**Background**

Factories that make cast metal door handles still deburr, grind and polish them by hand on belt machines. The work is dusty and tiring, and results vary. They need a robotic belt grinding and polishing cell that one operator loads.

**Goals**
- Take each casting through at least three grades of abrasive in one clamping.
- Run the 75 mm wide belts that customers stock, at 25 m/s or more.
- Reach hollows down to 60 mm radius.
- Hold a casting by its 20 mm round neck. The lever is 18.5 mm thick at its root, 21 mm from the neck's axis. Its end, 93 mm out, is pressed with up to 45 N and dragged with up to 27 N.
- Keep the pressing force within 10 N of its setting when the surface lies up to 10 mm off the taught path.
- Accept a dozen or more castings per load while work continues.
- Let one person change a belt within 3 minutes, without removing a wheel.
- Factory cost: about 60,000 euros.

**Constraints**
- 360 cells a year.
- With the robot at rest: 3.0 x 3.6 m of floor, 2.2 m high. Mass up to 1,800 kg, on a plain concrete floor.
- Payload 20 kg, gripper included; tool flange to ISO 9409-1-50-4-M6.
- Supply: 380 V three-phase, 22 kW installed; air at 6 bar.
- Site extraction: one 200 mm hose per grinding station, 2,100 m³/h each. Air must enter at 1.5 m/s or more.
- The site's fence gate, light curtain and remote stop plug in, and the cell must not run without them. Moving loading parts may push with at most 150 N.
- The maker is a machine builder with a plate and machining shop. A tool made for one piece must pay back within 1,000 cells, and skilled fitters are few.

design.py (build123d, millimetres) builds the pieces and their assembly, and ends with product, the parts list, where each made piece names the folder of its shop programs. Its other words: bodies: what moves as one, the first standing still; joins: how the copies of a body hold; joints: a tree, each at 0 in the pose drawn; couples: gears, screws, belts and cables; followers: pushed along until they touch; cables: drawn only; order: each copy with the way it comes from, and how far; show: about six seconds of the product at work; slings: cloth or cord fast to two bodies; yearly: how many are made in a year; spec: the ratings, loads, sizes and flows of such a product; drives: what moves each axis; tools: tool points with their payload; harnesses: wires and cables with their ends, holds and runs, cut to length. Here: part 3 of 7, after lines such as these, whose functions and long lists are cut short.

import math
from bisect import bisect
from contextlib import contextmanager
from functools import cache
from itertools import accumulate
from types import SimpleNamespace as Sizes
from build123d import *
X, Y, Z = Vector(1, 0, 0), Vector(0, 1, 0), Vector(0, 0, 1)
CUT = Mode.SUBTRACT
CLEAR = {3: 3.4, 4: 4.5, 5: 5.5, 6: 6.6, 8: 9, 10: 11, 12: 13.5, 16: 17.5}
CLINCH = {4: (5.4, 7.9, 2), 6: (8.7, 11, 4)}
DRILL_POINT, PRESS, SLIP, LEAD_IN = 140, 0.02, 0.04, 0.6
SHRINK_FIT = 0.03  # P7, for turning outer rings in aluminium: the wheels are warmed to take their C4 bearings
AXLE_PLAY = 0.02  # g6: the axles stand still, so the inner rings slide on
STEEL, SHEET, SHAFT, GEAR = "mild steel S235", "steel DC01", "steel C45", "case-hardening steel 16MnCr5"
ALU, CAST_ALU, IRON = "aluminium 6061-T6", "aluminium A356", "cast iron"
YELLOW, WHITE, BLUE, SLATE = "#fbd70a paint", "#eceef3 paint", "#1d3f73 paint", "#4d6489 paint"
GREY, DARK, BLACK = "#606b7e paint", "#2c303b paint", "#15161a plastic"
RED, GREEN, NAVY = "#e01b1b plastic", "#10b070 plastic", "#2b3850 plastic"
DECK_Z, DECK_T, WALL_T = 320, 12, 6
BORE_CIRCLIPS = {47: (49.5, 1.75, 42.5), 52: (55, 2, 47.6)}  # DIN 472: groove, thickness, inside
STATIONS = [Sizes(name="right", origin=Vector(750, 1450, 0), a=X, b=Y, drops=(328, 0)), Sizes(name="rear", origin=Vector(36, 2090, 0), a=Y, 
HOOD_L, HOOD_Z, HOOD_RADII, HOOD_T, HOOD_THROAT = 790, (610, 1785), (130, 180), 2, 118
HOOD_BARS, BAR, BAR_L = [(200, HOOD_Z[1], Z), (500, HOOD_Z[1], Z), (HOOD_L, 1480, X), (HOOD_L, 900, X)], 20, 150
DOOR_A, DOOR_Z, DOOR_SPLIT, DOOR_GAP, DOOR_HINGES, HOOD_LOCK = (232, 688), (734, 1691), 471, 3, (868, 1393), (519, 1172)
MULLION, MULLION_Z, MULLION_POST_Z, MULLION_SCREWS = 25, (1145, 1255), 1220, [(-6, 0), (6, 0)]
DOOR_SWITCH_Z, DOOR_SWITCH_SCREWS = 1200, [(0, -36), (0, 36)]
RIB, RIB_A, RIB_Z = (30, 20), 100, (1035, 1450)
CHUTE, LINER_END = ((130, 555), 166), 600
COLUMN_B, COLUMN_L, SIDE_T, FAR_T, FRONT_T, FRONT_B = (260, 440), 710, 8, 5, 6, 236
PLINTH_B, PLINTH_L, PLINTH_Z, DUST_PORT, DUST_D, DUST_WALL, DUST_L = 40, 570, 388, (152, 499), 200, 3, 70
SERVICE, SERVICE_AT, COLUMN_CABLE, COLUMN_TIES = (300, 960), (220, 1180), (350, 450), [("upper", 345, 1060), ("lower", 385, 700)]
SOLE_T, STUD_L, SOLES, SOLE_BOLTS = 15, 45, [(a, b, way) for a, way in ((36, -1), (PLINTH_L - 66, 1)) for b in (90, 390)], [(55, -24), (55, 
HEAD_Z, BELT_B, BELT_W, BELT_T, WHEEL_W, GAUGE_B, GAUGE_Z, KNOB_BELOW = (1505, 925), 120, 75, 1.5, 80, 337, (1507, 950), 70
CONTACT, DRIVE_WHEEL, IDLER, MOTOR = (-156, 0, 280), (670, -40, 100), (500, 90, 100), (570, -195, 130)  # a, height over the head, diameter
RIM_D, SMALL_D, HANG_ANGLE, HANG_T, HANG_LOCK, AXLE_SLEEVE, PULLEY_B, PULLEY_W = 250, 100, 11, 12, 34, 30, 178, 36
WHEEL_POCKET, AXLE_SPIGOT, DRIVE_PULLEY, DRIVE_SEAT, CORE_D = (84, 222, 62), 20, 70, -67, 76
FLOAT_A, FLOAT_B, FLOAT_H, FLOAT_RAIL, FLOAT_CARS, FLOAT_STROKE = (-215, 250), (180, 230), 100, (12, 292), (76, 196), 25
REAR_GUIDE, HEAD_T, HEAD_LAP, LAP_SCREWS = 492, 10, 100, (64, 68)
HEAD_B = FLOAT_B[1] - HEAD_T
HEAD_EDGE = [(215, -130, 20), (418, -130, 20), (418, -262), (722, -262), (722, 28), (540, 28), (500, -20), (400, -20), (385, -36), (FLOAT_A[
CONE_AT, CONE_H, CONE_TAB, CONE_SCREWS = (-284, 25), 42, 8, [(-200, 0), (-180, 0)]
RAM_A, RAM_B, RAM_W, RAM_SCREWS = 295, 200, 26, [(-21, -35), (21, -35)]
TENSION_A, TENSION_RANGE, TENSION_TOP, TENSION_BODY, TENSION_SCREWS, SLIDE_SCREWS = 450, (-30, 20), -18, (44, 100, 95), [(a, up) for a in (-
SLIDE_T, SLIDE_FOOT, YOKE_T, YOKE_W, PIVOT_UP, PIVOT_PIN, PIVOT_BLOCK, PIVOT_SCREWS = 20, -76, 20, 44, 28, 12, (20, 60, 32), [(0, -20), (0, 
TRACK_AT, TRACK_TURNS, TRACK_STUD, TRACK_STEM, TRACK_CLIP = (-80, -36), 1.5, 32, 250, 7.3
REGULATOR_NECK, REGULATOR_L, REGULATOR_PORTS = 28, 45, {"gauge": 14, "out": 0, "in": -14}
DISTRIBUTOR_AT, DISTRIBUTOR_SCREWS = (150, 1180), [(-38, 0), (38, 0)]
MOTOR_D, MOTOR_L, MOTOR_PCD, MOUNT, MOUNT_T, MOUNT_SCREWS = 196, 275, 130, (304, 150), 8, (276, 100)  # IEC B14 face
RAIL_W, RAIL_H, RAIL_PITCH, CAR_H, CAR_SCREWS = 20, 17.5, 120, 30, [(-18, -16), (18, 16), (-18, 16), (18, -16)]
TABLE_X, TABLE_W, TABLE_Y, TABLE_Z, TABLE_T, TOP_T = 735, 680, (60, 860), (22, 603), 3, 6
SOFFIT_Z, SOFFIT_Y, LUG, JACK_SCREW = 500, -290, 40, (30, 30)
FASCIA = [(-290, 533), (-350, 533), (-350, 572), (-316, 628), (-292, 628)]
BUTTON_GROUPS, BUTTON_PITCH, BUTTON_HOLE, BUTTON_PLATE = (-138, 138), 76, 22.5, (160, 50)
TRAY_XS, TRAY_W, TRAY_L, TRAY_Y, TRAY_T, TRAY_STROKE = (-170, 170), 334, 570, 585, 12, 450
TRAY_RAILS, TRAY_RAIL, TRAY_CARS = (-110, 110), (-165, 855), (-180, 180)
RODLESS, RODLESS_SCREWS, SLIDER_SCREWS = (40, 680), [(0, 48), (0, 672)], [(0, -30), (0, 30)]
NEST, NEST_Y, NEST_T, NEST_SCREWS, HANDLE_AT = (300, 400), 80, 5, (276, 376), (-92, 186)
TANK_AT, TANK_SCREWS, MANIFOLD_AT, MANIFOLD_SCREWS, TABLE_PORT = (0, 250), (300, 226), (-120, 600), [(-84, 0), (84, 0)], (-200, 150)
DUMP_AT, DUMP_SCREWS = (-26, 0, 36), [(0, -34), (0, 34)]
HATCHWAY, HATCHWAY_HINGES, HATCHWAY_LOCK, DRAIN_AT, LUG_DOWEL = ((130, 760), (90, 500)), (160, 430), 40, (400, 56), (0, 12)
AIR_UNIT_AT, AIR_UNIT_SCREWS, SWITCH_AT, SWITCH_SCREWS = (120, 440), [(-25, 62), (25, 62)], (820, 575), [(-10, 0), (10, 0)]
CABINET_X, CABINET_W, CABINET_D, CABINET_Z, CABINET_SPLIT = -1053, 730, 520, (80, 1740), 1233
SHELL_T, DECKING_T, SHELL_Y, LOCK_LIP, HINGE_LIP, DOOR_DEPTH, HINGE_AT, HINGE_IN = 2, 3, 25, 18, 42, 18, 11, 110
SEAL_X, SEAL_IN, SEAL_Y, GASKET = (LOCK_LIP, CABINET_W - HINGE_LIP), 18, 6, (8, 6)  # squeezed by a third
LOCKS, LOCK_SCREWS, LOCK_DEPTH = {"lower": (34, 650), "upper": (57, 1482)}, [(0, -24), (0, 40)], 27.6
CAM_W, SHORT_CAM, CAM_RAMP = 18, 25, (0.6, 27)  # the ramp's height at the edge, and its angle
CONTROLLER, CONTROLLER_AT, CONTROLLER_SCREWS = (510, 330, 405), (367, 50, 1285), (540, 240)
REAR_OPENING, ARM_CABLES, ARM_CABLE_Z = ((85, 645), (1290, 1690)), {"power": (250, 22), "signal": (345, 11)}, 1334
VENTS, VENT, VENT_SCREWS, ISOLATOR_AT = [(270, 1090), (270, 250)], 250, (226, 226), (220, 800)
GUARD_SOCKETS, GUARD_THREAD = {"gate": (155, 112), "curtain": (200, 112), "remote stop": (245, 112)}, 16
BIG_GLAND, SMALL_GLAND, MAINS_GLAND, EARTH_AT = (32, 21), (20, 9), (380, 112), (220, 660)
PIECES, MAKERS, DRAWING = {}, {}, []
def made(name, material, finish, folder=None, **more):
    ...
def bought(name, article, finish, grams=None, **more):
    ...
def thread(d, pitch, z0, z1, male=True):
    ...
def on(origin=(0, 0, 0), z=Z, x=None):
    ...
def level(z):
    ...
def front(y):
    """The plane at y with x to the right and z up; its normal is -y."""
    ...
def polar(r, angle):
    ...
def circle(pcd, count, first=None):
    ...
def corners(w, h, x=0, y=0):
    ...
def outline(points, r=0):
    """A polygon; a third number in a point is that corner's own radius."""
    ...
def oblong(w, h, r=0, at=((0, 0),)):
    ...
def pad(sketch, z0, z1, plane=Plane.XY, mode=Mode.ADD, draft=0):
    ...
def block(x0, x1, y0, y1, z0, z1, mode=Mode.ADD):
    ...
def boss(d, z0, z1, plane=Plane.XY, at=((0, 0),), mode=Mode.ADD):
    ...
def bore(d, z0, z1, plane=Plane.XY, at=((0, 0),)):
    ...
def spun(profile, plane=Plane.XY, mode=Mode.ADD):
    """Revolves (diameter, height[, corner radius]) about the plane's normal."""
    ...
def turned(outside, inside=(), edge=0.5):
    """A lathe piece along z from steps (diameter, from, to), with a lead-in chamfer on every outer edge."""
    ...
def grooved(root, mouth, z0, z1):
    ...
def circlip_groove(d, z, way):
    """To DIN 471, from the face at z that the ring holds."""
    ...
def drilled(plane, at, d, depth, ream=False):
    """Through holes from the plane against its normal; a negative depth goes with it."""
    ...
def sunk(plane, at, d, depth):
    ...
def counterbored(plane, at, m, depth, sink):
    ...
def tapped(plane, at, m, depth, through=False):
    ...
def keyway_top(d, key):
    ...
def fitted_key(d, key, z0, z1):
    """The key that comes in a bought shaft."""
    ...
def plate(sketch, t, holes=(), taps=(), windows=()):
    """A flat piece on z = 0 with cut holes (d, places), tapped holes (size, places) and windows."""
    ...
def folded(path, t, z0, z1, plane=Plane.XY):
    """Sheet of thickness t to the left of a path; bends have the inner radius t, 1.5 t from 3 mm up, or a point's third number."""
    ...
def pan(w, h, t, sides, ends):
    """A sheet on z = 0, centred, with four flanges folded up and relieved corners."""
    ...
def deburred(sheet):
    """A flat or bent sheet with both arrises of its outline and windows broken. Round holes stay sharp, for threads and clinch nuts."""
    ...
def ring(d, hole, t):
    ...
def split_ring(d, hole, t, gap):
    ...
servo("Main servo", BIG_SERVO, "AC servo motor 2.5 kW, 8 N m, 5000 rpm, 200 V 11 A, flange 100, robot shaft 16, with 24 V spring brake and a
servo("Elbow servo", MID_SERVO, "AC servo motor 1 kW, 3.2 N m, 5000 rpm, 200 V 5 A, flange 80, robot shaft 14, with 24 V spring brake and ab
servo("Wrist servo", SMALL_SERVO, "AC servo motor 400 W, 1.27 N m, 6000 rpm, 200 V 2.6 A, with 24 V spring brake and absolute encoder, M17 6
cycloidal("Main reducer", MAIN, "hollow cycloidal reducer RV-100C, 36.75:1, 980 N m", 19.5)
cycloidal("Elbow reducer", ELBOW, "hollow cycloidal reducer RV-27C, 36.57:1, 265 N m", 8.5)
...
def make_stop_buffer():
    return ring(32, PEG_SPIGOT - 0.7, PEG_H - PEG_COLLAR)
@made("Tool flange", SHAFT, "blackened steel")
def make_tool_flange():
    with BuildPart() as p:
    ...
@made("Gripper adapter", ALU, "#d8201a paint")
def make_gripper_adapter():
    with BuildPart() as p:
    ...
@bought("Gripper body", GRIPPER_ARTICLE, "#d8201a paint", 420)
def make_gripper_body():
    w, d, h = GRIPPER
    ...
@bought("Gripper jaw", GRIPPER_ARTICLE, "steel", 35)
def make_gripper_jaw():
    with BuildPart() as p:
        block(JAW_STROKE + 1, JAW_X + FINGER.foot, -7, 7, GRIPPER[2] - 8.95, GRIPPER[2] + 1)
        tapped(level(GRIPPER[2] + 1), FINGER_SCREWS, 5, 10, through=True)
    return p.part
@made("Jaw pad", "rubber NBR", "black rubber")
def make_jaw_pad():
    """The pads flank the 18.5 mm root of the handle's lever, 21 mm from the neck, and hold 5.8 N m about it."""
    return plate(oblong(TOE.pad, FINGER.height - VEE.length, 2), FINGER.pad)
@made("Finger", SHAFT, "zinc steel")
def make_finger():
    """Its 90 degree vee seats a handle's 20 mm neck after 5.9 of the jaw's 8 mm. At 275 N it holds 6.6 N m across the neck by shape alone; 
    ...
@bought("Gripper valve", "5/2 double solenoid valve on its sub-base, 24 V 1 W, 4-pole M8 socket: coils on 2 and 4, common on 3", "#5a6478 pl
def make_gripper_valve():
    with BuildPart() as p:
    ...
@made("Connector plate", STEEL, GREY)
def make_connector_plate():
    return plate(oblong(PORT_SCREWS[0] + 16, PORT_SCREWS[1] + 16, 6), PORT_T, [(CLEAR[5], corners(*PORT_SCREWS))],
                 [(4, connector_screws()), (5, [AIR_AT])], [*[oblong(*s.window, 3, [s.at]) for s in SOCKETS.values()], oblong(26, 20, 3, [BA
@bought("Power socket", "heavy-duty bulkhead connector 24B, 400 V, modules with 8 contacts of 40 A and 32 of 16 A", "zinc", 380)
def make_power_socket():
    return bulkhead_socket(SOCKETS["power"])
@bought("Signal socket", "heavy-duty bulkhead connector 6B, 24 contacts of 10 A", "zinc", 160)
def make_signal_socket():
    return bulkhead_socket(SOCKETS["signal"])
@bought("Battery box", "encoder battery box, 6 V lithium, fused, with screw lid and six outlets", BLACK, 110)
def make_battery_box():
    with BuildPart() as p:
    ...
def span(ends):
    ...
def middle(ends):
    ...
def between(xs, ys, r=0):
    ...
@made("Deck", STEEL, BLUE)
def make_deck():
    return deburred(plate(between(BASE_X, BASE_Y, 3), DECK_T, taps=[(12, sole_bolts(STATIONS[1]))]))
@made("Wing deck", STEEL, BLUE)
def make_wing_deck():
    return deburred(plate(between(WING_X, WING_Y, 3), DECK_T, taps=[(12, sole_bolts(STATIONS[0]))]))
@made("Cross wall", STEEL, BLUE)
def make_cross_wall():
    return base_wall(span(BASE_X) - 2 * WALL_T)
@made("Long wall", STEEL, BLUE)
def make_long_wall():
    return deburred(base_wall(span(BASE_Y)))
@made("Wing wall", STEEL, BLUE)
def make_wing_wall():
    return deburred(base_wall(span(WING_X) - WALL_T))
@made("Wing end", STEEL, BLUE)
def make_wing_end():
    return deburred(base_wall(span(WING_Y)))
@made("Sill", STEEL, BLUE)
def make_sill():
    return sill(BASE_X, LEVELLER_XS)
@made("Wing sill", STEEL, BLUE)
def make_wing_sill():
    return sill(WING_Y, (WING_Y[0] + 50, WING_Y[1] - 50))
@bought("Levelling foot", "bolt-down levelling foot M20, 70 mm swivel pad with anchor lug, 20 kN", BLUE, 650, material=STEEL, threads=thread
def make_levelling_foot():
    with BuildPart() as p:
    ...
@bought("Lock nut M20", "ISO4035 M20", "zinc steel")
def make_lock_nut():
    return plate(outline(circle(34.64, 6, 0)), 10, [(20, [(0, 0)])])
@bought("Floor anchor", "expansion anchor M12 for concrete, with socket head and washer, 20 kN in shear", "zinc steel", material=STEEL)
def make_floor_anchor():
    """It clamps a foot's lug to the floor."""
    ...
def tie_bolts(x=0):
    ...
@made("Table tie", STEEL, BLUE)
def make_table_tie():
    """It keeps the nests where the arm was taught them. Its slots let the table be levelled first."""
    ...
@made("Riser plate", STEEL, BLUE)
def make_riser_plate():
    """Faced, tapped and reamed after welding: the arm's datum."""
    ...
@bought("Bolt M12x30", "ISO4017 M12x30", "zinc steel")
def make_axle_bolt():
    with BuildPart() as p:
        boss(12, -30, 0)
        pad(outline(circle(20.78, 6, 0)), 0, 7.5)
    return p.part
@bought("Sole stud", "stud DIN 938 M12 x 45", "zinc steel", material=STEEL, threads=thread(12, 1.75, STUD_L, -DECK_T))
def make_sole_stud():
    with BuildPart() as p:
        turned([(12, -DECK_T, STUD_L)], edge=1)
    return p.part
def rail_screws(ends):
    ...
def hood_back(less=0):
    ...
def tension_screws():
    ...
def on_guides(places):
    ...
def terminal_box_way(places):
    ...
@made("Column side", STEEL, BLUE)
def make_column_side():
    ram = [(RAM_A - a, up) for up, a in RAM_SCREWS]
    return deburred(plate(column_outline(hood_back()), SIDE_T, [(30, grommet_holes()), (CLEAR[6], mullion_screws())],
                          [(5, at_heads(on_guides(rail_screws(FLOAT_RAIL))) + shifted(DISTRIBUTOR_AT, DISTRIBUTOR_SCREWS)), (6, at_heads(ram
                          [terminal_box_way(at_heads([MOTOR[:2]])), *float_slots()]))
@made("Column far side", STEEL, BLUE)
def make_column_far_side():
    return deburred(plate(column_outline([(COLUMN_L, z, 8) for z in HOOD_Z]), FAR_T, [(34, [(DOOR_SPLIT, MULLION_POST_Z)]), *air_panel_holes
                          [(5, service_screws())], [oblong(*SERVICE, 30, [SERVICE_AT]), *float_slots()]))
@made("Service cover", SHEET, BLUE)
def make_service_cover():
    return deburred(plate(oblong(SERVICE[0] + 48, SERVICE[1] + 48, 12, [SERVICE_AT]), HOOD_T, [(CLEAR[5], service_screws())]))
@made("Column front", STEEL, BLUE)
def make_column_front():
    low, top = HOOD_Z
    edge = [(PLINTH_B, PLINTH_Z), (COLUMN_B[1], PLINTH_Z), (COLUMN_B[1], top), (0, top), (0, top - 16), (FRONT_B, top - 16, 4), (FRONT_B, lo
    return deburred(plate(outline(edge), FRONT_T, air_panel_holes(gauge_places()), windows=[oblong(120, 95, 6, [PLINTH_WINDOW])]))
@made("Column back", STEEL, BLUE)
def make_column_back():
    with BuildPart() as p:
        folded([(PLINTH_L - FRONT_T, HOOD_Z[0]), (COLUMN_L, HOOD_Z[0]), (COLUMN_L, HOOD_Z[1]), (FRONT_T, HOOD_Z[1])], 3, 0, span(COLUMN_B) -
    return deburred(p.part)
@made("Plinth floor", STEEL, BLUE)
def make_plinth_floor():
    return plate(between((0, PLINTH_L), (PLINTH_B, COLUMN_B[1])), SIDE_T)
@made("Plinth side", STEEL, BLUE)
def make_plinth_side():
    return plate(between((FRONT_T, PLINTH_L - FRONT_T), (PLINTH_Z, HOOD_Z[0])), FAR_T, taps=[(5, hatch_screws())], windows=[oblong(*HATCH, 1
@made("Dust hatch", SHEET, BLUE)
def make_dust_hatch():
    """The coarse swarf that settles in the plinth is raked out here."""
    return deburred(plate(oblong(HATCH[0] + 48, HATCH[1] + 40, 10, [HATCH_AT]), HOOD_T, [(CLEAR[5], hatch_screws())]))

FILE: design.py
@made("Plinth back", STEEL, BLUE)
def make_plinth_back():
    return deburred(plate(between((PLINTH_B, COLUMN_B[1]), (PLINTH_Z, HOOD_Z[0])), FRONT_T, [(DUST_D - 6, [DUST_PORT]), (80, [COLUMN_CABLE])]))


@made("Spark baffle", STEEL, DARK)
def make_spark_baffle():
    return plate(between((PLINTH_B + 40, COLUMN_B[0] - 20), (PLINTH_Z, HOOD_Z[0] - 30)), FAR_T)


@made("Dust spigot", STEEL, BLUE)
def make_dust_spigot():
    with BuildPart() as p:
        turned([(DUST_D, 0, DUST_L)], [(DUST_D - 2 * DUST_WALL, 0, DUST_L)])
    return p.part


@made("Sole", STEEL, BLUE)
def make_sole():
    return plate(oblong(116, 100, 5, [(22, 0)]), SOLE_T, [(CLEAR[12], SOLE_BOLTS)])


@made("Column leg", STEEL, BLUE)
def make_column_leg():
    with BuildPart() as p:
        pad(oblong(60, 60, 8), 0, PLINTH_Z - SIDE_T - DECK_Z - SOLE_T)
        pad(oblong(52, 52, 4), 0, PLINTH_Z, mode=CUT)
    return p.part


@made("Hood bar", STEEL, BLUE)
def make_hood_bar():
    with BuildPart() as p:
        block(0, BAR_L, -BAR / 2, BAR / 2, -BAR, 0)
        tapped(level(0), [((COLUMN_B[0] - HOOD_T) / 2, 0)], 6, BAR, through=True)
    return p.part


@made("Hood rim", SHEET, WHITE, inside=DARK)
def make_hood_rim():
    width = COLUMN_B[0] - HOOD_T
    with BuildPart() as p:
        folded([(FRONT_T + 1, HOOD_Z[0]), *hood_back(HOOD_T), (FRONT_T + 1, HOOD_Z[1])], HOOD_T, 0, width)
        pad(oblong(span(CHUTE[0]), CHUTE[1], 12, [(middle(CHUTE[0]), width / 2)]), -HOOD_T, 0, front(HOOD_Z[0]), CUT)  # dust falls and is drawn into the plinth
        for a, z, out in HOOD_BARS:
            bore(8, -HOOD_T, 0, on((a, z, width / 2), X if out == X else Y))
    return deburred(p.part)


def door_opening(inset, cut=(0, HOOD_L)):
    a0, a1, z0, z1 = DOOR_A[0] + inset, DOOR_A[1] - inset, DOOR_Z[0] + inset, DOOR_Z[1] - inset
    return outline([(a, z, r - inset) if cut[0] < a < cut[1] else (min(max(a, cut[0]), cut[1]), z, 1) for a, z, r in ((a0, z0, 65), (a1, z0, 65), (a1, z1, 140), (a0, z1, 80))])


@made("Hood face", SHEET, WHITE)
def make_hood_face():
    low, top = HOOD_Z
    horns = [(FRONT_T + 1, top), (FRONT_T + 1, top - 22), (HOOD_THROAT, top - 92, 50), (HOOD_THROAT, low + 92, 50), (FRONT_T + 1, low + 16), (FRONT_T + 1, low)]
    return deburred(plate(outline([*hood_back(), *horns]), HOOD_T, windows=[door_opening(0)]))


@made("Hood liner", SHEET, DARK)
def make_hood_liner():
    """Takes the sparks. It ends before the rear wheels, where a belt needs the room to come off."""
    return plate(between((HOOD_THROAT + 3, LINER_END), (HOOD_Z[0] + 50, HOOD_Z[1] - 50), 10), 1, windows=[door_opening(-4)])


@made("Column rib", STEEL, BLUE)
def make_column_rib():
    return plate(oblong(*RIB), span(RIB_Z))


@made("Mullion", STEEL, BLUE)
def make_mullion():
    """The doors shut on it. It stands between the two belts, so that each slides off sideways."""
    with BuildPart() as p:
        pad(oblong(MULLION, MULLION), *MULLION_Z)
        tapped(on((MULLION / 2, 0, DOOR_SWITCH_Z), X), DOOR_SWITCH_SCREWS, 4, MULLION, through=True)
    return p.part


@made("Mullion post", STEEL, BLUE)
def make_mullion_post():
    """It is screwed to the column, and comes off for a change of the upper motor."""
    with BuildPart() as p:
        pad(oblong(MULLION, MULLION), 0, COLUMN_B[0] - HOOD_T - MULLION)
        tapped(level(0), MULLION_SCREWS, 6, -14)
    return p.part


@bought("Door switch", "guard locking safety switch, two channels, spring locked, 24 V 0.3 A to release, 40 N latch, M12 socket", BLACK, 160)
def make_door_switch():
    with BuildPart() as p:
        pad(oblong(MULLION, 96, 2), 0, 18)
        block(-MULLION, 4, -9, 9, 6, 14, CUT)
        bore(CLEAR[4], 0, 18, at=DOOR_SWITCH_SCREWS)
    return p.part


@bought("Door tongue", "weld-on actuator for a guard locking switch", "steel", material=STEEL)
def make_door_tongue():
    with BuildPart() as p:
        block(-MULLION / 2, 2, -7, 7, 8, 12)
    return p.part


def lock_holes(x, y):
    return [(BUTTON_HOLE, [(x, y)]), (CLEAR[4], [(x + a, y + b) for a, b in LOCK_SCREWS])]


@made("Front door", SHEET, SLATE)
def make_front_door():
    return deburred(plate(door_opening(DOOR_GAP, (0, DOOR_SPLIT - DOOR_GAP / 2)), HOOD_T))


@made("Back door", SHEET, SLATE)
def make_back_door():
    return deburred(plate(door_opening(DOOR_GAP, (DOOR_SPLIT + DOOR_GAP / 2, HOOD_L)), HOOD_T, lock_holes(*HOOD_LOCK)))


HOOD_HINGE, LOCK = "weld-on butt hinge 42 x 36", "quarter-turn lock with long escutcheon and detent"


@bought("Hinge leaf", HOOD_HINGE, "black paint", material=STEEL)
def make_hinge_leaf():
    with BuildPart() as p:
        block(-18, -3, -21, 21, 0, 5)
        boss(10, -21, 21, front(0), [(0, 5.5)])
        block(-5.5, 6, -8.1, 8.1, 0, 11, CUT)
        boss(5, -21, 21, front(0), [(0, 5.5)])
    return p.part


@bought("Hinge flap", HOOD_HINGE, "black paint", material=STEEL)
def make_hinge_flap():
    with BuildPart() as p:
        block(5.5, 18, -21, 21, 0, 5)
        block(3, 6, -8, 8, 0, 5)
        boss(10, -8, 8, front(0), [(0, 5.5)])
        bore(5.1, -8, 8, front(0), [(0, 5.5)])
    return p.part


@bought("Lock body", LOCK, "chrome", 110)
def make_lock_body():
    with BuildPart() as p:
        pad(oblong(26, 94, 13, [(0, 8)]), 0, 9)
        fillet(p.faces().sort_by(Axis.Z)[-1].edges(), 2)
        boss(21, 0.1 - LOCK_DEPTH, 0)
        bore(10.1, -LOCK_DEPTH, 9)
        bore(14.2, 4, 9)
        tapped(level(0), LOCK_SCREWS, 4, -6.5)
    return p.part


@bought("Lock spindle", LOCK, "dark grey paint", 22)
def make_lock_spindle():
    with BuildPart() as p:
        boss(14, 4.1, 10)
        boss(10, -LOCK_DEPTH, 5)
        block(-3.5, 3.5, -3.5, 3.5, -LOCK_DEPTH - 2.8, 0)
        block(-1, 1, -5, 5, 6, 10, CUT)
        tapped(level(-LOCK_DEPTH - 2.8), [(0, 0)], 5, -11)
    return p.part


def lock_cam(reach):
    return plate(between((-CAM_W / 2, reach), (-CAM_W / 2, CAM_W / 2), 4), 3, windows=[oblong(7.2, 7.2)])


@made("Long cam", STEEL, "zinc steel")
def make_long_cam():
    return lock_cam(48)


@made("Short cam", STEEL, "zinc steel")
def make_short_cam():
    """Its ramps draw the door onto the gasket."""
    low, angle = CAM_RAMP
    rise = CAM_W / 2 * math.tan(math.radians(angle))
    with BuildPart() as p:
        add(lock_cam(SHORT_CAM))
        pad(outline([(-CAM_W / 2, 0), (CAM_W / 2, 0), (CAM_W / 2, low), (0, low + rise), (-CAM_W / 2, low)]), -30, 30, on(z=X), Mode.INTERSECT)
    return p.part


# ---------------------------------------------------------------- Belt heads

GUIDE = "profile rail guide, size 20, with ball carriages without preload, light-contact seals"


def guide_rail(ends):
    with BuildPart() as p:
        block(*ends, -RAIL_W / 2, RAIL_W / 2, 0, RAIL_H)
        pad(oblong(4, 4, 0, [(-RAIL_W / 2, 11), (RAIL_W / 2, 11)]), *ends, on(z=X), CUT)
        bore(CLEAR[5], 0, RAIL_H, at=rail_screws(ends))
        bore(9.5, 9, RAIL_H, at=rail_screws(ends))
    return p.part


@bought("Float rail", GUIDE, "steel", 620)
def make_float_rail():
    return guide_rail(FLOAT_RAIL)


@bought("Tray rail", GUIDE, "steel", 2030)
def make_tray_rail():
    return guide_rail(TRAY_RAIL)


@bought("Carriage", GUIDE, "steel", 300)
def make_carriage():
    with BuildPart() as p:
        block(-38, 38, -22, 22, 4.6, CAR_H)
        block(-38, 38, -RAIL_W / 2 - 0.05, RAIL_W / 2 + 0.05, 0, RAIL_H + 0.05, CUT)
        pad(oblong(3.9, 3.9, 0, [(-RAIL_W / 2, 11), (RAIL_W / 2, 11)]), -38, 38, on(z=X))
        tapped(level(CAR_H), CAR_SCREWS, 5, 8)
    return p.part


def float_screws():
    return [(a + x, y) for a in FLOAT_CARS for x, y in CAR_SCREWS]


def lap_screws():
    return corners(*LAP_SCREWS, FLOAT_A[1] - HEAD_LAP / 2)


def hanging(length):
    """A place on the hanging arm, from the contact wheel's axis."""
    a, up = polar(length, -90 - HANG_ANGLE)
    return CONTACT[0] + a, up


@made("Float arm", ALU, "#27508f paint")
def make_float_arm():
    t = span(FLOAT_B)
    lock = hanging(HANG_LOCK)
    with BuildPart() as p:
        block(*FLOAT_A, -FLOAT_H / 2, FLOAT_H / 2, 0, t)
        counterbored(level(t), float_screws(), 5, t, 6)
        block(FLOAT_A[1] - HEAD_LAP, FLOAT_A[1], -FLOAT_H / 2, FLOAT_H / 2, 0, HEAD_T, CUT)
        tapped(level(HEAD_T), lap_screws(), 10, -22)
        drilled(level(t), [CONTACT[:2]], CLEAR[12], t)
        sunk(level(t), [CONTACT[:2]], AXLE_SPIGOT + 0.2, 8)
        tapped(level(0), [lock, (lock[0], -lock[1])], 12, -27)
        tapped(on((FLOAT_A[1], 0, FLOAT_B[1] - RAM_B), X), [(0, 0)], 6, 15)
        for side in (-1, 1):
            tapped(on((0, side * FLOAT_H / 2, t / 2), Y * side), CONE_SCREWS, 8, 20)
    return p.part


@made("Head plate", STEEL, "#27508f paint")
def make_head_plate():
    """With the float arm it carries the motor and every wheel of a belt, so the belt's pull stays inside the head and has no part in the contact force."""
    lap = [(FLOAT_A[1], FLOAT_H / 2), (FLOAT_A[1] - HEAD_LAP, FLOAT_H / 2), (FLOAT_A[1] - HEAD_LAP, -FLOAT_H / 2)]
    cars = on_guides(float_screws())[len(CAR_SCREWS):]
    return plate(outline(lap + HEAD_EDGE, 6), HEAD_T, [(CLEAR[10], lap_screws()), (CLEAR[5], cars), (AXLE_SPIGOT + 0.3, [DRIVE_WHEEL[:2]])],
                 [(6, tension_screws()), (8, corners(*MOUNT_SCREWS, *MOTOR[:2]))], [oblong(MOTOR_D + 14, MOTOR_D + 74, MOTOR_D, [(MOTOR[0], MOTOR[1] - 30)]), terminal_box_way([MOTOR[:2]])])


@made("Hanging arm", STEEL, DARK)
def make_hanging_arm():
    drops = STATIONS[1].drops
    return plate(outline([(-46, -48, 40), (drops[0] + 34, -33, 30), (drops[0] + 34, 33, 30), (-46, 48, 40)]), HANG_T,
                 [(CLEAR[12], [(x, 0) for x in (0, HANG_LOCK, *drops)])])


@made("Cone tab", STEEL, "#27508f paint")
def make_cone_tab():
    (a, b), end = CONE_AT, CONE_SCREWS[1][0] + 13
    return plate(outline([(a - 14, b - 14, 12), (FLOAT_A[0], -14, 30), (end, -14, 6), (end, 14, 6), (FLOAT_A[0], 14, 30), (a - 14, b + 20, 10)]), CONE_TAB, [(CLEAR[8], CONE_SCREWS)], [(8, [CONE_AT])])

@made("Teach cone", "brass C360", "brass")
def make_teach_cone():
    """The arm touches it to find the station. Its rim is 14 mm from the belt."""
    with BuildPart() as p:
        DRAWING[-1].profile = [(9, 0), (115, 0), (116, 0.5), (116, 5), (62, 17), (38, 28), (30, CONE_H - 0.5), (29, CONE_H), (9, CONE_H)]
        spun(DRAWING[-1].profile)
    return p.part


def axle(b, spigot=6, seat=-15):
    """A stub axle from the face at b; z = 0 is the belt's middle."""
    back = BELT_B - b
    with BuildPart() as p:
        turned([*([(AXLE_SPIGOT, back - spigot, back)] if spigot else []), (33, back, seat), (25 - AXLE_PLAY, seat, 20)])
        circlip_groove(25, 15, 1)
        tapped(level(back - spigot), [(0, 0)], 12, -26)
    return p.part


@made("Wheel axle", SHAFT, "steel")
def make_wheel_axle():
    return axle(FLOAT_B[0])


@made("Small wheel axle", SHAFT, "steel")
def make_small_wheel_axle():
    return axle(FLOAT_B[1], 0)


@made("Axle sleeve", SHAFT, "blackened steel")
def make_axle_sleeve():
    """It lengthens the small wheel's screw, which so stays tight under the belt's shaking."""
    with BuildPart() as p:
        turned([(25, 0, 20), (38, 20, AXLE_SLEEVE + 14)], [(CLEAR[12], 0, AXLE_SLEEVE), (20, AXLE_SLEEVE, AXLE_SLEEVE + 14)], 1)
    return p.part


@made("Drive axle", SHAFT, "steel")
def make_drive_axle():
    return axle(HEAD_B, seat=DRIVE_SEAT)


def wheel_blank(d, pulley=0, seat=-15):
    half, back = WHEEL_W / 2, BELT_B - PULLEY_B - PULLEY_W / 2 if pulley else -WHEEL_W / 2
    turned([*([(pulley, back, -half)] if pulley else []), (d, -half, half)], [(56, back, seat - 7), (52 - SHRINK_FIT, seat - 7, 15), (44, 15, half)], 0.8)
    grooved(BORE_CIRCLIPS[52][0], 51, seat - 2.15, seat)  # to DIN 472


@made("Contact wheel", ALU, "polished aluminium")
def make_contact_wheel():
    hub, rim, depth = WHEEL_POCKET
    with BuildPart() as p:
        wheel_blank(RIM_D)
        spun([(hub, -WHEEL_W / 2), (rim, -WHEEL_W / 2), (rim, depth - WHEEL_W / 2), (hub, depth - WHEEL_W / 2)], mode=CUT)
    return p.part


@made("Tyre", "rubber NBR", "black rubber")
def make_tyre():
    """Vulcanised onto its wheel, trued from the bearing seat and balanced to G6.3, as are the small ones."""
    return ring(CONTACT[2], RIM_D, WHEEL_W)


@made("Drive wheel", ALU, "aluminium")
def make_drive_wheel():
    with BuildPart() as p:
        wheel_blank(CORE_D, DRIVE_PULLEY, DRIVE_SEAT)
    return p.part


@made("Bearing spacer", ALU, "aluminium")
def make_bearing_spacer():
    """Puts one of the drive wheel's bearings under each belt."""
    with BuildPart() as p:
        turned([(51.8, DRIVE_SEAT + 15, 0)], [(45, DRIVE_SEAT + 15, 0)])
    return p.part


@made("Inner spacer", ALU, "aluminium")
def make_inner_spacer():
    """It stands between the inner rings, and is faced to the outer spacer's length, so that no push along the axle goes through the balls."""
    with BuildPart() as p:
        turned([(32, DRIVE_SEAT + 15, 0)], [(25.2, DRIVE_SEAT + 15, 0)])
    return p.part


@made("Small wheel", ALU, "polished aluminium")
def make_small_wheel():
    with BuildPart() as p:
        wheel_blank(CORE_D)
    return p.part


def crown(stock=0):
    """Keeps the belt in the middle."""
    return [(SMALL_D + 2 * stock - less, z) for less, z in ((2, 0), (0, 25), (0, WHEEL_W - 25), (2, WHEEL_W))]


def crowned_tyre(stock=0):
    with BuildPart() as p:
        spun([(CORE_D, 0), *crown(stock), (CORE_D, WHEEL_W)])
    return p.part


make_small_tyre = made("Small tyre", "rubber NBR", "black rubber")(crowned_tyre)
make_drive_tyre = made("Drive tyre", "rubber NBR", "black rubber")(crowned_tyre)


@made("Motor pulley", SHAFT, "blackened steel")
def make_motor_pulley():
    """Crowned for the flat belt, and shrunk on hot."""
    d, w, hole = MOTOR[2], PULLEY_W, 28 - 2 * PRESS
    with BuildPart() as p:
        DRAWING[-1].profile = [(d - 3, 0), (d - 1, 1), (d, 9), (d, w - 9), (d - 1, w - 1), (d - 3, w), (hole + 2, w), (hole, w - 1), (hole, 1), (hole + 2, 0)]
        spun(DRAWING[-1].profile)
        block(0, keyway_top(28, 8), -4, 4, 0, PULLEY_W, CUT)
        DRAWING[-1].hub = Sizes(d=hole, length=PULLEY_W, key=8, top=keyway_top(28, 8))
    return p.part


@bought("Heavy washer M12", "heavy washer DIN 7349, 13 x 30 x 6", "zinc steel", material=STEEL)
def make_heavy_washer():
    return ring(30, 13, 6)


@bought("Dust cap", "press-in hub cap 44 mm", NAVY, material="PA6")
def make_dust_cap():
    with BuildPart() as p:
        spun([(40, -8), (43, -8), (44.2, -7), (44.2, 0), (46, 0), (46, 0.8), (20, 1.2), (0, 1.2), (0, -1), (40, -1)])
    return p.part


def belt_loop(wheels, grow):
    """The outline round wheels (a, height, diameter), which are listed anticlockwise."""
    rounds = [(Vector(a, z), d / 2 + grow) for a, z, d in wheels]
    leaves = [math.degrees(math.atan2((q - p).Y, (q - p).X) - math.acos((r - s) / (q - p).length)) for (p, r), (q, s) in zip(rounds, rounds[1:] + rounds[:1])]
    with BuildSketch() as sketch:
        with BuildLine():
            for k, (centre, r) in enumerate(rounds):
                wrap = (leaves[k] - leaves[k - 1]) % 360
                ThreePointArc(*[centre + Vector(polar(r, leaves[k - 1] + wrap * f)) for f in (0, 0.5, 1)])
                Line(rounds[k - 1][0] + Vector(polar(rounds[k - 1][1], leaves[k - 1])), centre + Vector(polar(r, leaves[k - 1])))
        make_face()
    return sketch.sketch


def belt(wheels, width, t):
    with BuildPart() as p:
        pad(belt_loop(wheels, t), 0, width)
        pad(belt_loop(wheels, 0.02), 0, width, mode=CUT)
    return p.part


@cache
def abrasive_belt(drop):
    """It wraps the drive wheel by 125 degrees or more. At 200 N and a friction of 0.3 that passes 185 N; the motor's rated torque asks 140."""
    wheels = [CONTACT, *([(*hanging(drop), SMALL_D)] if drop else []), DRIVE_WHEEL, IDLER]
    length = round(belt_loop(wheels, 0).face().outer_wire().length, -1)
    return bought(f"Abrasive belt {length:.0f}", f"zirconia abrasive belt {BELT_W} x {length:.0f}", "#1fc4c0 plastic", material="fabric")(lambda: belt(wheels, BELT_W, BELT_T))


@bought("Drive belt", "endless flat drive belt 25 x 690", "black rubber", material="rubber")
def make_drive_belt():
    return belt([MOTOR, (*DRIVE_WHEEL[:2], DRIVE_PULLEY)], 25, 2)


BELT_MOTOR = "induction motor 4 kW, 2 poles, 380 V 8 A, face flange B14, shaft 28 x 60, M23 5+PE socket on its terminal box"


@bought("Belt motor", BELT_MOTOR, BLUE, 22000)
def make_belt_motor():
    with BuildPart() as p:
        spun([(0, 3), (109.5, 3), (109.5, 0), (160, 0), (160, -14), (MOTOR_D, -24), (MOTOR_D, -MOTOR_L, 20), (0, -MOTOR_L)])
        pad(Sketch([Rot(0, 0, angle) * oblong(24, 10, 0, [(MOTOR_D / 2, 0)]).face() for angle in range(40, 330, 20)]), -190, -24, mode=CUT)
        pad(oblong(80, 90, 6, [(0, -125)]), 80, 132, on(z=X))
        bore(96, -190, -30)
        bore(28.1, -30, 3)
        tapped(level(0), circle(MOTOR_PCD, 4), 8, 14)
    return p.part


@bought("Belt motor rotor", BELT_MOTOR, "steel", 7000)
def make_belt_motor_rotor():
    with BuildPart() as p:
        boss(28, -40, 60)
        boss(95, -189.8, -30.2)
        fitted_key(28, 8, 25, 57)
    return p.part


@made("Motor bracket", STEEL, BLUE)
def make_motor_bracket():
    """Its slots tension the drive belt."""
    return plate(oblong(*MOUNT, 8), MOUNT_T, [(110, [(0, 0)]), (CLEAR[8], circle(MOTOR_PCD, 4))], windows=[oblong(9, 21, 4.5, corners(*MOUNT_SCREWS))])


FLOAT_RAM, TENSIONER = "low-friction air cylinder 16 x 25 with foot", "guided air cylinder 32 x 50 with two ball-bushed rods, scrapers and reed switch"


@bought("Float cylinder", FLOAT_RAM, "aluminium", 240)
def make_float_cylinder():
    """Nothing but the work pushes against it: 20 N a bar, so 2.25 bar on the head's gauge are 45 N, give or take 6 of friction."""
    foot = COLUMN_B[0] - RAM_B
    with BuildPart() as p:
        pad(oblong(RAM_W, RAM_W, 3), -70, 0)
        block(10, foot, -8, 8, -60, -10)
        block(foot - 8, foot, -30, 30, -60, -10)
        bore(16, -22 - FLOAT_STROKE, -10)
        bore(8.1, -10, 0)
        bore(CLEAR[6], 0, foot, on(z=X), RAM_SCREWS)
    return p.part


@bought("Float piston", FLOAT_RAM, "chrome", 35, threads=thread(6, 1, RAM_A - FLOAT_A[1], RAM_A - FLOAT_A[1] + 12))
def make_float_piston():
    with BuildPart() as p:
        boss(15.9, -22, -10)
        boss(8, -10, RAM_A - FLOAT_A[1])
        boss(6, 0, RAM_A - FLOAT_A[1] + 12)
    return p.part


TENSION_ROD, GUIDE_RODS = IDLER[1] + SLIDE_FOOT - TENSION_TOP, [(0, -36), (0, 36)]


@bought("Tension cylinder", TENSIONER, "aluminium", 1100)
def make_tension_cylinder():
    """At 2.1 bar it lifts the idler's 46 N and holds the belt at 200 N. Vented, it gives 16 mm of slack for a change; if the belt breaks, it runs on to its switch."""
    t, w, length = TENSION_BODY
    with BuildPart() as p:
        pad(oblong(t, w, 3), -length, 0)
        bore(32, -22 - span(TENSION_RANGE), -12)
        bore(12.1, -12, 0)
        bore(16.1, -length, 0, at=GUIDE_RODS)
        bore(CLEAR[6], -t / 2, t / 2, on(z=X), TENSION_SCREWS)
    return p.part


@bought("Tension piston", TENSIONER, "chrome", 700)
def make_tension_piston():
    top, half = -12 - TENSION_RANGE[1], TENSION_BODY[0] / 2 + HEAD_T - SLIDE_T
    with BuildPart() as p:
        boss(31.9, top - 10, top)
        boss(12, top, TENSION_ROD)
        boss(16, TENSION_ROD - TENSION_BODY[2], TENSION_ROD, at=GUIDE_RODS)
        block(-half, half, -47, 47, TENSION_ROD, TENSION_ROD + 20)
        tapped(on((half, 0, TENSION_ROD), X), SLIDE_SCREWS, 8, 2 * half, through=True)
    return p.part


def pivot_places():
    return [(side * (YOKE_W + PIVOT_BLOCK[0] + 0.6) / 2, PIVOT_UP) for side in (-1, 1)]


def pivot_screws():
    return [s for at in pivot_places() for s in shifted(at, PIVOT_SCREWS)]


def slide_screws():
    return shifted((TENSION_A - IDLER[0], SLIDE_FOOT), SLIDE_SCREWS)


@made("Idler slide", ALU, "aluminium")
def make_idler_slide():
    """The cylinder's guide rods take the overhung idler's 11 N m."""
    rod, (knob, low), top = TENSION_A - IDLER[0], TRACK_AT, PIVOT_UP + PIVOT_BLOCK[1] / 2 + 2
    with BuildPart() as p:
        pad(outline([(knob - 16, SLIDE_FOOT), (rod + 40, SLIDE_FOOT), (46, -8), (46, top), (-46, top), (knob - 16, low + 16)], 6), 0, SLIDE_T)
        bore(34, 0, SLIDE_T)
        drilled(level(SLIDE_T), slide_screws(), CLEAR[8], SLIDE_T)
        drilled(level(SLIDE_T), pivot_screws(), CLEAR[6], SLIDE_T)
        tapped(level(SLIDE_T), [TRACK_AT], 8, SLIDE_T, through=True)
    return p.part


PIVOT_OUT = span(FLOAT_B) - SLIDE_T - YOKE_T / 2


@made("Pivot block", STEEL, "blackened steel")
def make_pivot_block():
    w, length, high = PIVOT_BLOCK
    with BuildPart() as p:
        pad(oblong(w, length), 0, high)
        drilled(on((w / 2, 0, PIVOT_OUT), X), [(0, 0)], PIVOT_PIN + SLIP, w, ream=True)
        tapped(level(0), PIVOT_SCREWS, 6, -14)
    return p.part


@made("Idler yoke", STEEL, "blackened steel")
def make_idler_yoke():
    """It tilts the idler by 1.7 degrees each way, 1.1 a turn of the knob; the belt's pull keeps its tail on the knob's tip with 140 N."""
    half, (knob, low), top = YOKE_W / 2, TRACK_AT, PIVOT_UP + 14
    with BuildPart() as p:
        pad(outline([(half, -24), (knob - 12, low - 12), (knob - 12, low + 12), (-half, -8), (-half, top), (half, top)], 4), 0, YOKE_T)
        drilled(level(YOKE_T), [(0, 0)], AXLE_SPIGOT + 0.2, YOKE_T)
        drilled(on((half, PIVOT_UP, YOKE_T / 2), X), [(0, 0)], PIVOT_PIN - PRESS, YOKE_W, ream=True)
    return p.part


@bought("Tracking knob", "star knob 40 on a 12 mm extension stem, with M8 ball-ended stud and nylon locking patch", BLACK, 120, material=STEEL, threads=thread(8, 1.25, TRACK_STUD, TRACK_CLIP + 0.8))
def make_tracking_knob():
    """It stands outside the hood, on the column's far side, and is turned while the belt runs."""
    with BuildPart() as p:
        spun([(0, 0), (8, 0, 3), (8, TRACK_STUD), (12, TRACK_STUD), (12, TRACK_STEM), (18, TRACK_STEM), (18, TRACK_STEM + 12), (40, TRACK_STEM + 14), (40, TRACK_STEM + 25, 3), (0, TRACK_STEM + 25)])
        bore(12, TRACK_STEM, TRACK_STEM + 25, at=circle(44, 6))
        grooved(6, 9, TRACK_CLIP - 0.05, TRACK_CLIP + 0.75)
    return p.part


@bought("Knob clip", "retaining E-clip DIN 6799 6", "blackened steel", material="spring steel")
def make_knob_clip():
    """It meets the slide after 1.6 turns outward, as the knob's stem does inward."""
    return split_ring(12, 6, 0.7, 5.3)


def panel_head(name, article, finish, grams, profile, grip=0):
    """What shows of a device in a 22.5 mm panel hole; grip is the height of a bar to turn it by."""
    @bought(name, article, finish, grams, threads=thread(22, 1, 0, -14))
    def make_head():
        with BuildPart() as p:
            spun([(0, -14), (22, -14), (22, 0), *profile, (0, profile[-1][1])])
            if grip:
                pad(oblong(14, profile[-1][0], 5), profile[-1][1] - 2, profile[-1][1] + grip)
        return p.part
    return make_head


BUTTON = [(32, 0), (32, 7, 2), (24, 7), (24, 11, 2)]
make_gauge = panel_head("Gauge", "panel pressure gauge 40 mm, 0 to 4 bar, with 6 mm push-in port at the back", "white plastic", 45, [(40, 0), (40, 16, 1.5), (35, 16), (35, 13), (6, 13), (6, 15)])
make_drain_cock = panel_head("Drain cock", "bulkhead drain cock, 10 bar, with 6 mm push-in port at the back", "brass", 70, [(30, 0), (30, 5), (20, 5), (20, 20), (34, 20), (34, 24, 1)], 10)
make_green_button = panel_head("Green button", "push button head 22 mm", GREEN, 15, BUTTON)
make_black_button = panel_head("Black button", "push button head 22 mm", "#1c2333 plastic", 15, BUTTON)
make_stop_button = panel_head("Stop button", "emergency stop head 22 mm, twist release", RED, 35, [(30, 0), (30, 14), (44, 14), (44, 22, 4), (24, 27)])
make_isolator = panel_head("Isolator", "main isolator handle, lockable", "#1c2333 plastic", 90, [(88, 0), (88, 8, 2), (52, 8), (50, 30, 2)], 16)


@bought("Panel nut", "panel nut M22 x 1", "zinc", 12, threads=thread(22, 1, 0, -6, False))
def make_panel_nut():
    with BuildPart() as p:
        pad(outline(circle(32, 6)), -6, 0)
        bore(22, -6, 0)
    return p.part


@bought("Regulator", "precision relieving air regulator, 0.1 to 4 bar, panel neck M28 x 1, with 6 mm push-in ports for inlet, outlet and gauge", "#16233f plastic", 260, threads=thread(REGULATOR_NECK, 1, 0, 13))
def make_regulator():
    """Its body lies behind the panel, whose back is on z = 0."""
    with BuildPart() as p:
        pad(oblong(42, 42, 4), -REGULATOR_L, 0)
        spun([(0, 0), (REGULATOR_NECK, 0), (REGULATOR_NECK, 13), (26, 13), (24, 36, 3), (0, 36)])
    return p.part


@bought("Regulator nut", "ring nut M28 x 1", "#16233f plastic", 4, threads=thread(REGULATOR_NECK, 1, 0, 6, False))
def make_regulator_nut():
    return ring(34, REGULATOR_NECK, 6)


@bought("Air distributor", "air distributor block, 10 bar, five 6 mm push-in ports", "aluminium", 110)
def make_air_distributor():
    with BuildPart() as p:
        block(-46, 46, -15, 15, 0, 4)
        block(-30, 30, -15, 15, 0, 24)
        bore(CLEAR[5], 0, 4, at=DISTRIBUTOR_SCREWS)
    return p.part


def contact_body(w, h, depth):
    with BuildPart() as p:
        pad(oblong(w, h, 2), -depth, 0)
        bore(22, -14, 0)
    return p.part


@bought("Contact block", "contact block with collar, 1 NO, 24 V 3 A", BLACK, 22, threads=thread(22, 1, 0, -14, False))
def make_contact_block():
    return contact_body(32, 30, 32)


@bought("Stop contact block", "contact block with collar, 2 NC with positive opening, 24 V 3 A", "yellow plastic", 32, threads=thread(22, 1, 0, -14, False))
def make_stop_contact_block():
    return contact_body(32, 30, 40)


@bought("Isolator switch", "load break switch, 3 poles, 400 V 63 A", "grey plastic", 260, threads=thread(22, 1, 0, -14, False))
def make_isolator_switch():
    return contact_body(60, 76, 60)


# ---------------------------------------------------------------- Table

TABLE_IN = TABLE_W / 2 - TABLE_T
RAIL_Z, TOP_SCREWS = TABLE_Z[1] + TOP_T, corners(2 * TABLE_IN - LUG, 960, 0, 270)
FASCIA_PLANE = on((0, *(middle(v) for v in zip(FASCIA[2], FASCIA[3]))), Vector(0, FASCIA[2][1] - FASCIA[3][1], FASCIA[3][0] - FASCIA[2][0]).normalized())


def shifted(at, places):
    return [(at[0] + x, at[1] + y) for x, y in places]


def table_side_outline():
    low, top = TABLE_Z
    nose = [(FASCIA[3][0] - 15, top), FASCIA[2], (*FASCIA[1], 4), FASCIA[0], (SOFFIT_Y, SOFFIT_Z, 4), (-200, SOFFIT_Z), (TABLE_Y[0], 405)]
    return outline([(TABLE_Y[0], low), (TABLE_Y[1], low), (TABLE_Y[1], top), *nose])


def hatchway(inset=0):
    return between(*[(low + inset, high - inset) for low, high in HATCHWAY], 20 - inset)


@made("Table side", STEEL, WHITE)
def make_table_side():
    return deburred(plate(table_side_outline(), TABLE_T))

@made("Table door side", STEEL, WHITE)
def make_table_door_side():
    return deburred(plate(table_side_outline(), TABLE_T, [(BUTTON_HOLE, [DRAIN_AT])], [(4, shifted(SWITCH_AT, SWITCH_SCREWS))], [hatchway()]))


TABLE_LOCK = (HATCHWAY[0][0] + HATCHWAY_LOCK, middle(HATCHWAY[1]))


@made("Table door", STEEL, WHITE)
def make_table_door():
    """It opens on the tank's safety valve, the trays' regulators and the dump valve."""
    return deburred(plate(hatchway(DOOR_GAP), TABLE_T, lock_holes(*TABLE_LOCK)))


@made("Door keeper", STEEL, WHITE)
def make_door_keeper():
    """The door shuts on its front, and the lock's cam turns in behind it."""
    return plate(between((-24.4, 0), (-24, 16), 2), 8)


@made("Table floor", STEEL, WHITE)
def make_table_floor():
    return plate(between((-TABLE_IN, TABLE_IN), (TABLE_Y[0] + 2, TABLE_Y[1] - TABLE_T)), TOP_T, taps=[(6, corners(*TANK_SCREWS, *TANK_AT)), (5, shifted(MANIFOLD_AT, MANIFOLD_SCREWS))])


@made("Table front", SHEET, WHITE)
def make_table_front():
    with BuildPart() as p:
        folded([(SOFFIT_Y, FASCIA[0][1] + 2), (SOFFIT_Y, SOFFIT_Z), (TABLE_Y[0], SOFFIT_Z), (TABLE_Y[0], TABLE_Z[0])], 2, -TABLE_IN, TABLE_IN, on(z=X))
    return deburred(p.part)


@made("Table back", STEEL, WHITE)
def make_table_back():
    return deburred(plate(between((-TABLE_IN, TABLE_IN), TABLE_Z), TABLE_T, [(90, [TABLE_PORT]), (CLEAR[12], tie_bolts(TABLE_X))], [(5, shifted(AIR_UNIT_AT, AIR_UNIT_SCREWS))]))


def button_plate_holes(x=0):
    return [(x - BUTTON_PITCH / 2, 0), (x + BUTTON_PITCH / 2, 0)], corners(BUTTON_PLATE[0] - 14, BUTTON_PLATE[1] - 14, x)


@made("Fascia", SHEET, WHITE)
def make_fascia():
    with BuildPart() as p:
        folded(FASCIA[::-1], 2, -TABLE_IN, TABLE_IN, on(z=X))
        for x in BUTTON_GROUPS:
            buttons, fixings = button_plate_holes(x)
            bore(BUTTON_HOLE, -2, 0, FASCIA_PLANE, buttons)
            tapped(FASCIA_PLANE, fixings, 3, 2, through=True)
    return deburred(p.part)


@made("Button plate", SHEET, WHITE)
def make_button_plate():
    return plate(oblong(*BUTTON_PLATE, 4), 2, list(zip((BUTTON_HOLE, CLEAR[3]), button_plate_holes())))


@made("Table top", STEEL, DARK)
def make_table_top():
    rails = [(x + side, y) for x in TRAY_XS for side in TRAY_RAILS for y, _ in rail_screws(TRAY_RAIL)]
    with BuildPart() as p:
        add(plate(between((-TABLE_W / 2, TABLE_W / 2), (SOFFIT_Y, TABLE_Y[1]), 2), TOP_T, [(40, [(x, RODLESS[1] + 70) for x in TRAY_XS]), (CLEAR[6] + 1, TOP_SCREWS)], [(5, rails + [(x, y) for x in TRAY_XS for _, y in RODLESS_SCREWS])]))
        drilled(level(TOP_T), top_dowels(), 6, TOP_T, ream=True)
    return deburred(p.part)


def top_dowels():
    """They bring the top back to where the nests were taught."""
    return shifted(LUG_DOWEL, TOP_SCREWS[::2])


@made("Top lug", STEEL, WHITE)
def make_top_lug():
    with BuildPart() as p:
        add(plate(oblong(LUG, LUG, 3), 8, taps=[(6, [(0, 0)])]))
        drilled(level(8), [LUG_DOWEL], 6 + SLIP, 8, ream=True)
    return p.part


@made("Foot pad", STEEL, WHITE)
def make_foot_pad():
    return plate(oblong(88, 88, 6), 10, [(11, [(30, -26), (-26, 30)])], [(12, [JACK_SCREW])])


@made("Table leg", STEEL, WHITE)
def make_table_leg():
    return plate(oblong(50, 50, 4), TABLE_Z[0] - 10)


RODLESS_RAM = "flat rodless air cylinder 25 x 450 with cushions and a reed switch at each end"


@bought("Tray cylinder", RODLESS_RAM, "aluminium", 1400)
def make_tray_cylinder():
    with BuildPart() as p:
        block(-26, 26, *RODLESS, 0, 24)
        block(-18, 18, TRAY_Y - TRAY_STROKE - 55, TRAY_Y + 55, 4, 19, CUT)
        block(-4, 4, TRAY_Y - TRAY_STROKE - 55, TRAY_Y + 55, 19, 24, CUT)
        bore(CLEAR[5], 0, 24, at=RODLESS_SCREWS)
        bore(9.5, 9, 24, at=RODLESS_SCREWS)
    return p.part


@bought("Tray slider", RODLESS_RAM, "aluminium", 260)
def make_tray_slider():
    with BuildPart() as p:
        block(-17.95, 17.95, -55, 55, 4.05, 18.95)
        block(-3.9, 3.9, -45, 45, 18, 25)
        block(-24, 24, -45, 45, 24.2, CAR_H)
        tapped(level(CAR_H), SLIDER_SCREWS, 5, 8)
    return p.part


def tray_screws():
    return [(x + b, y + a) for x in TRAY_RAILS for y in TRAY_CARS for a, b in CAR_SCREWS] + SLIDER_SCREWS


@made("Tray plate", ALU, "aluminium")
def make_tray_plate():
    with BuildPart() as p:
        pad(oblong(TRAY_W - 12, TRAY_L - 12, 5), 0, TRAY_T)
        counterbored(level(TRAY_T), tray_screws(), 5, TRAY_T, 6)
        tapped(level(TRAY_T), corners(*NEST_SCREWS, 0, NEST_Y), 6, TRAY_T, through=True)
    return p.part


@made("Tray cover", SHEET, "#24385c paint")
def make_tray_cover():
    with BuildPart() as p:
        pan(TRAY_W, TRAY_L, 2, 41, 18)
        bore(CLEAR[6], 0, 2, at=corners(*NEST_SCREWS, 0, -NEST_Y))
    return p.part


def handle_screws():
    return shifted(HANDLE_AT, [(-28, 0), (28, 0)])


@made("Nest plate", ALU, "#8d9bb5 paint")
def make_nest_plate():
    """Nests for door handles, a row of eight and one of six: on the right tray the arm could not lift a casting clear of two more."""
    nest = outline([(-55, -11, 10), (-22, -9, 30), (55, -21, 17), (55, 21, 17), (-22, 9, 30), (-55, 11, 10)])
    return plate(oblong(*NEST, 6), NEST_T, [(CLEAR[6], corners(*NEST_SCREWS))], [(4, handle_screws())], [Pos(x, (k - 3.5) * 44) * nest for x in (-66, 66) for k in range(2 * (x > 0), 8)])


@bought("Nest handle", "bow handle, 56 mm centres", BLACK, 8)
def make_nest_handle():
    with BuildPart() as p:
        folded([(-34, 0), (-22, 0, 2), (-14, 13, 10), (14, 13, 10), (22, 0, 2), (34, 0)], 4, -6, 6, front(0))
        bore(CLEAR[4], 0, 4, at=[(-28, 0), (28, 0)])
        bore(8, 4, 20, at=[(-28, 0), (28, 0)])
    return p.part


@bought("Bellows", "fabric way cover bellows, 320 wide, 585 open, with hook-and-loop ends", "#1d1d20 plastic", material="fabric")
def make_bellows():
    y0, y1, folds = SOFFIT_Y + 1, TRAY_Y - TRAY_L / 2, 36
    crest = [(y0 + (y1 - y0) * k / folds, 26 + 5 * (k % 2 == 0)) for k in range(folds + 1)]
    with BuildPart() as p:
        pad(outline([(y0, 0), *crest, (y1, 0)]), -162, 162, on(z=X))
        pad(outline([(y0 + 2, -1), (y0 + 2, 29), *[(y, z - 1) for y, z in crest[1:-1]], (y1 + 1, 25), (y1 + 1, -1)]), -160, 160, on(z=X), CUT)
    return p.part


@bought("Pick switch", "plunger limit switch on its bracket, 24 V 1 A", "zinc", 190)
def make_pick_switch():
    with BuildPart() as p:
        block(-18, 18, -10, 90, 0, 4)
        pad(oblong(36, 48, 3, [(0, 92)]), 0, 36)
        spun([(0, 116), (18, 116), (18, 128), (8, 128), (8, 152, 2), (0, 152)], on((0, 0, 20), Y))
        bore(CLEAR[4], 0, 4, at=SWITCH_SCREWS)
    return p.part


@bought("Air tank", "air receiver 12 l, 10 bar, with safety valve, drain and pressure switch", "grey paint", 8000)
def make_air_tank():
    with BuildPart() as p:
        for x in (-TANK_SCREWS[0] / 2, TANK_SCREWS[0] / 2):
            block(x - 15, x + 15, -125, 125, 0, 5)
            block(x - 3, x + 3, -50, 50, 0, 50)
        spun([(0, -220), (190, -220, 60), (190, 220, 60), (0, 220)], on((0, 0, 125), X))
        boss(30, 215, 270, at=[(-100, 0)])
        boss(18, 215, 260, at=[(100, 0)])
        boss(16, 10, 35)
        spun([(0, -217), (184, -217, 57), (184, 217, 57), (0, 217)], on((0, 0, 125), X), CUT)
        bore(4, 200, 221, on((0, 0, 125), X))
        bore(4, 80, 96, on((0, 0, 125), Y))
        bore(CLEAR[6], 0, 5, at=corners(*TANK_SCREWS))
    return p.part


@bought("Dump valve", "two-channel safety exhaust valve with position switch, 24 V 4 W, for the manifold", RED, 350)
def make_dump_valve():
    """Without the safety relay's current it shuts off and vents both trays, which can then be pushed by hand."""
    with BuildPart() as p:
        pad(oblong(44, 80, 2), 0, 5)
        pad(oblong(44, 56, 2), 5, 54)
        bore(CLEAR[4], 0, 5, at=DUMP_SCREWS)
    return p.part


@bought("Valve manifold", "valve manifold, 24 V 4 W: three supply ports, and two 5/3 valves with exhaust centre and regulators set to 2 bar", "aluminium", 1100)
def make_valve_manifold():
    with BuildPart() as p:
        block(-92, 92, -40, 40, 0, 9)
        block(-74, 74, -40, 40, 9, 36)
        pad(oblong(26, 100, 2, [(x, 0) for x in (18, 54)]), 36, 70)
        bore(CLEAR[5], 0, 9, at=MANIFOLD_SCREWS)
        tapped(on(DUMP_AT), DUMP_SCREWS, 4, 9)
    return p.part


@bought("Air unit", "lockable valve and filter-regulator G1/4, 10 bar", "grey plastic", 600)
def make_air_unit():
    with BuildPart() as p:
        block(-35, 35, 0, 72, 0, 4)
        block(-45, 45, -25, 25, 0, 56)
        spun([(0, -125), (44, -125, 14), (44, 0), (34, 0), (32, 50, 3), (0, 50)], on((0, 0, 30), Y))
        bore(CLEAR[5], 0, 4, at=AIR_UNIT_SCREWS)
    return p.part


# ---------------------------------------------------------------- Cabinet

RIGHT_WALL = on((CABINET_W, 0, 0), X)


def cabinet_shell(z0, z1):
    folded([(CABINET_W - HINGE_LIP, SHELL_Y), (CABINET_W, SHELL_Y), (CABINET_W, CABINET_D), (0, CABINET_D), (0, SHELL_Y), (LOCK_LIP, SHELL_Y)], SHELL_T, z0, z1)


def vent_screws():
    return [c for at in VENTS for c in corners(*VENT_SCREWS, *at)]


@made("Lower shell", SHEET, WHITE)
def make_lower_shell():
    with BuildPart() as p:
        cabinet_shell(CABINET_Z[0] + DECKING_T, CABINET_SPLIT)
        pad(oblong(VENT - 46, VENT - 46, 4, VENTS), -SHELL_T, 0, RIGHT_WALL, CUT)
        bore(BUTTON_HOLE, -SHELL_T, 0, RIGHT_WALL, [ISOLATOR_AT])
        bore(BIG_GLAND[0] + 0.5, 0, SHELL_T, front(CABINET_D), [MAINS_GLAND])
        bore(GUARD_THREAD + 0.5, 0, SHELL_T, front(CABINET_D), GUARD_SOCKETS.values())
        bore(CLINCH[4][0], -SHELL_T, 0, RIGHT_WALL, vent_screws())
    return p.part


def rear_panel_screws():
    xs, zs = REAR_OPENING
    return [(x, z) for x in (xs[0] - 14, xs[1] + 14) for z in (zs[0], middle(zs), zs[1])]


@made("Upper shell", SHEET, WHITE)
def make_upper_shell():
    with BuildPart() as p:
        cabinet_shell(CABINET_SPLIT + DECKING_T, CABINET_Z[1] - DECKING_T)
        pad(between(*REAR_OPENING, 8), 0, SHELL_T, front(CABINET_D), CUT)
        bore(CLINCH[4][0], 0, SHELL_T, front(CABINET_D), rear_panel_screws())
    return deburred(p.part)


@made("Rear panel", SHEET, WHITE)
def make_rear_panel():
    """It opens on all the controller's plugs, and lifts off over the arm's cables."""
    (x0, x1), (z0, z1) = [(low - lap, high + lap) for (low, high), lap in zip(REAR_OPENING, (26, 14))]
    left, right, top = ARM_CABLES["power"][0] - 22, ARM_CABLES["signal"][0] + 16, ARM_CABLE_Z + 20
    edge = [(x0, z0), (left, z0), (left, top), (right, top), (right, z0), (x1, z0), (x1, z1), (x0, z1)]
    return deburred(plate(outline(edge, 6), SHELL_T, [(CLEAR[4], rear_panel_screws())], windows=[oblong(200, 8, 4, [(x, 1560 + 20 * k) for x in (240, 490) for k in range(6)])]))


@made("Seal rail", SHEET, WHITE)
def make_seal_rail():
    """Rails and jambs make the rim that the lower door's gasket shuts on."""
    with BuildPart() as p:
        folded([(SHELL_Y + SHELL_T, 0), (SHELL_Y + SHELL_T, SEAL_IN), (SEAL_Y, SEAL_IN)], SHELL_T, -span(SEAL_X) / 2, span(SEAL_X) / 2, on(z=X))
    return p.part


SEAL_Z = (CABINET_Z[0] + DECKING_T + SEAL_IN, CABINET_SPLIT - SEAL_IN)


@made("Seal jamb", SHEET, WHITE)
def make_seal_jamb():
    return plate(between((SEAL_Y, SHELL_Y + SHELL_T), SEAL_Z), SHELL_T)


@bought("Door gasket", "self-adhesive closed-cell foam gasket 8 x 6", "black rubber", material="foam")
def make_door_gasket():
    (wide, high), w, h = GASKET, span(SEAL_X) - SHELL_T, span(SEAL_Z) + SHELL_T
    return plate(oblong(w + wide, h + wide, 4), high, windows=[oblong(w - wide, h - wide)])


def arm_cable_posts():
    return [(x + 5.5 + d / 2, CABINET_D - 45) for x, d in ARM_CABLES.values()]


def entry_holes(entries):
    return [(m + 0.5, [at]) for (m, _), at in entries.values()]


def decking():
    return between((0, CABINET_W), (SHELL_Y, CABINET_D), 2 * SHELL_T)


def controller_screws():
    return corners(*CONTROLLER_SCREWS, CONTROLLER_AT[0], CONTROLLER_AT[1] + CONTROLLER[1] / 2)
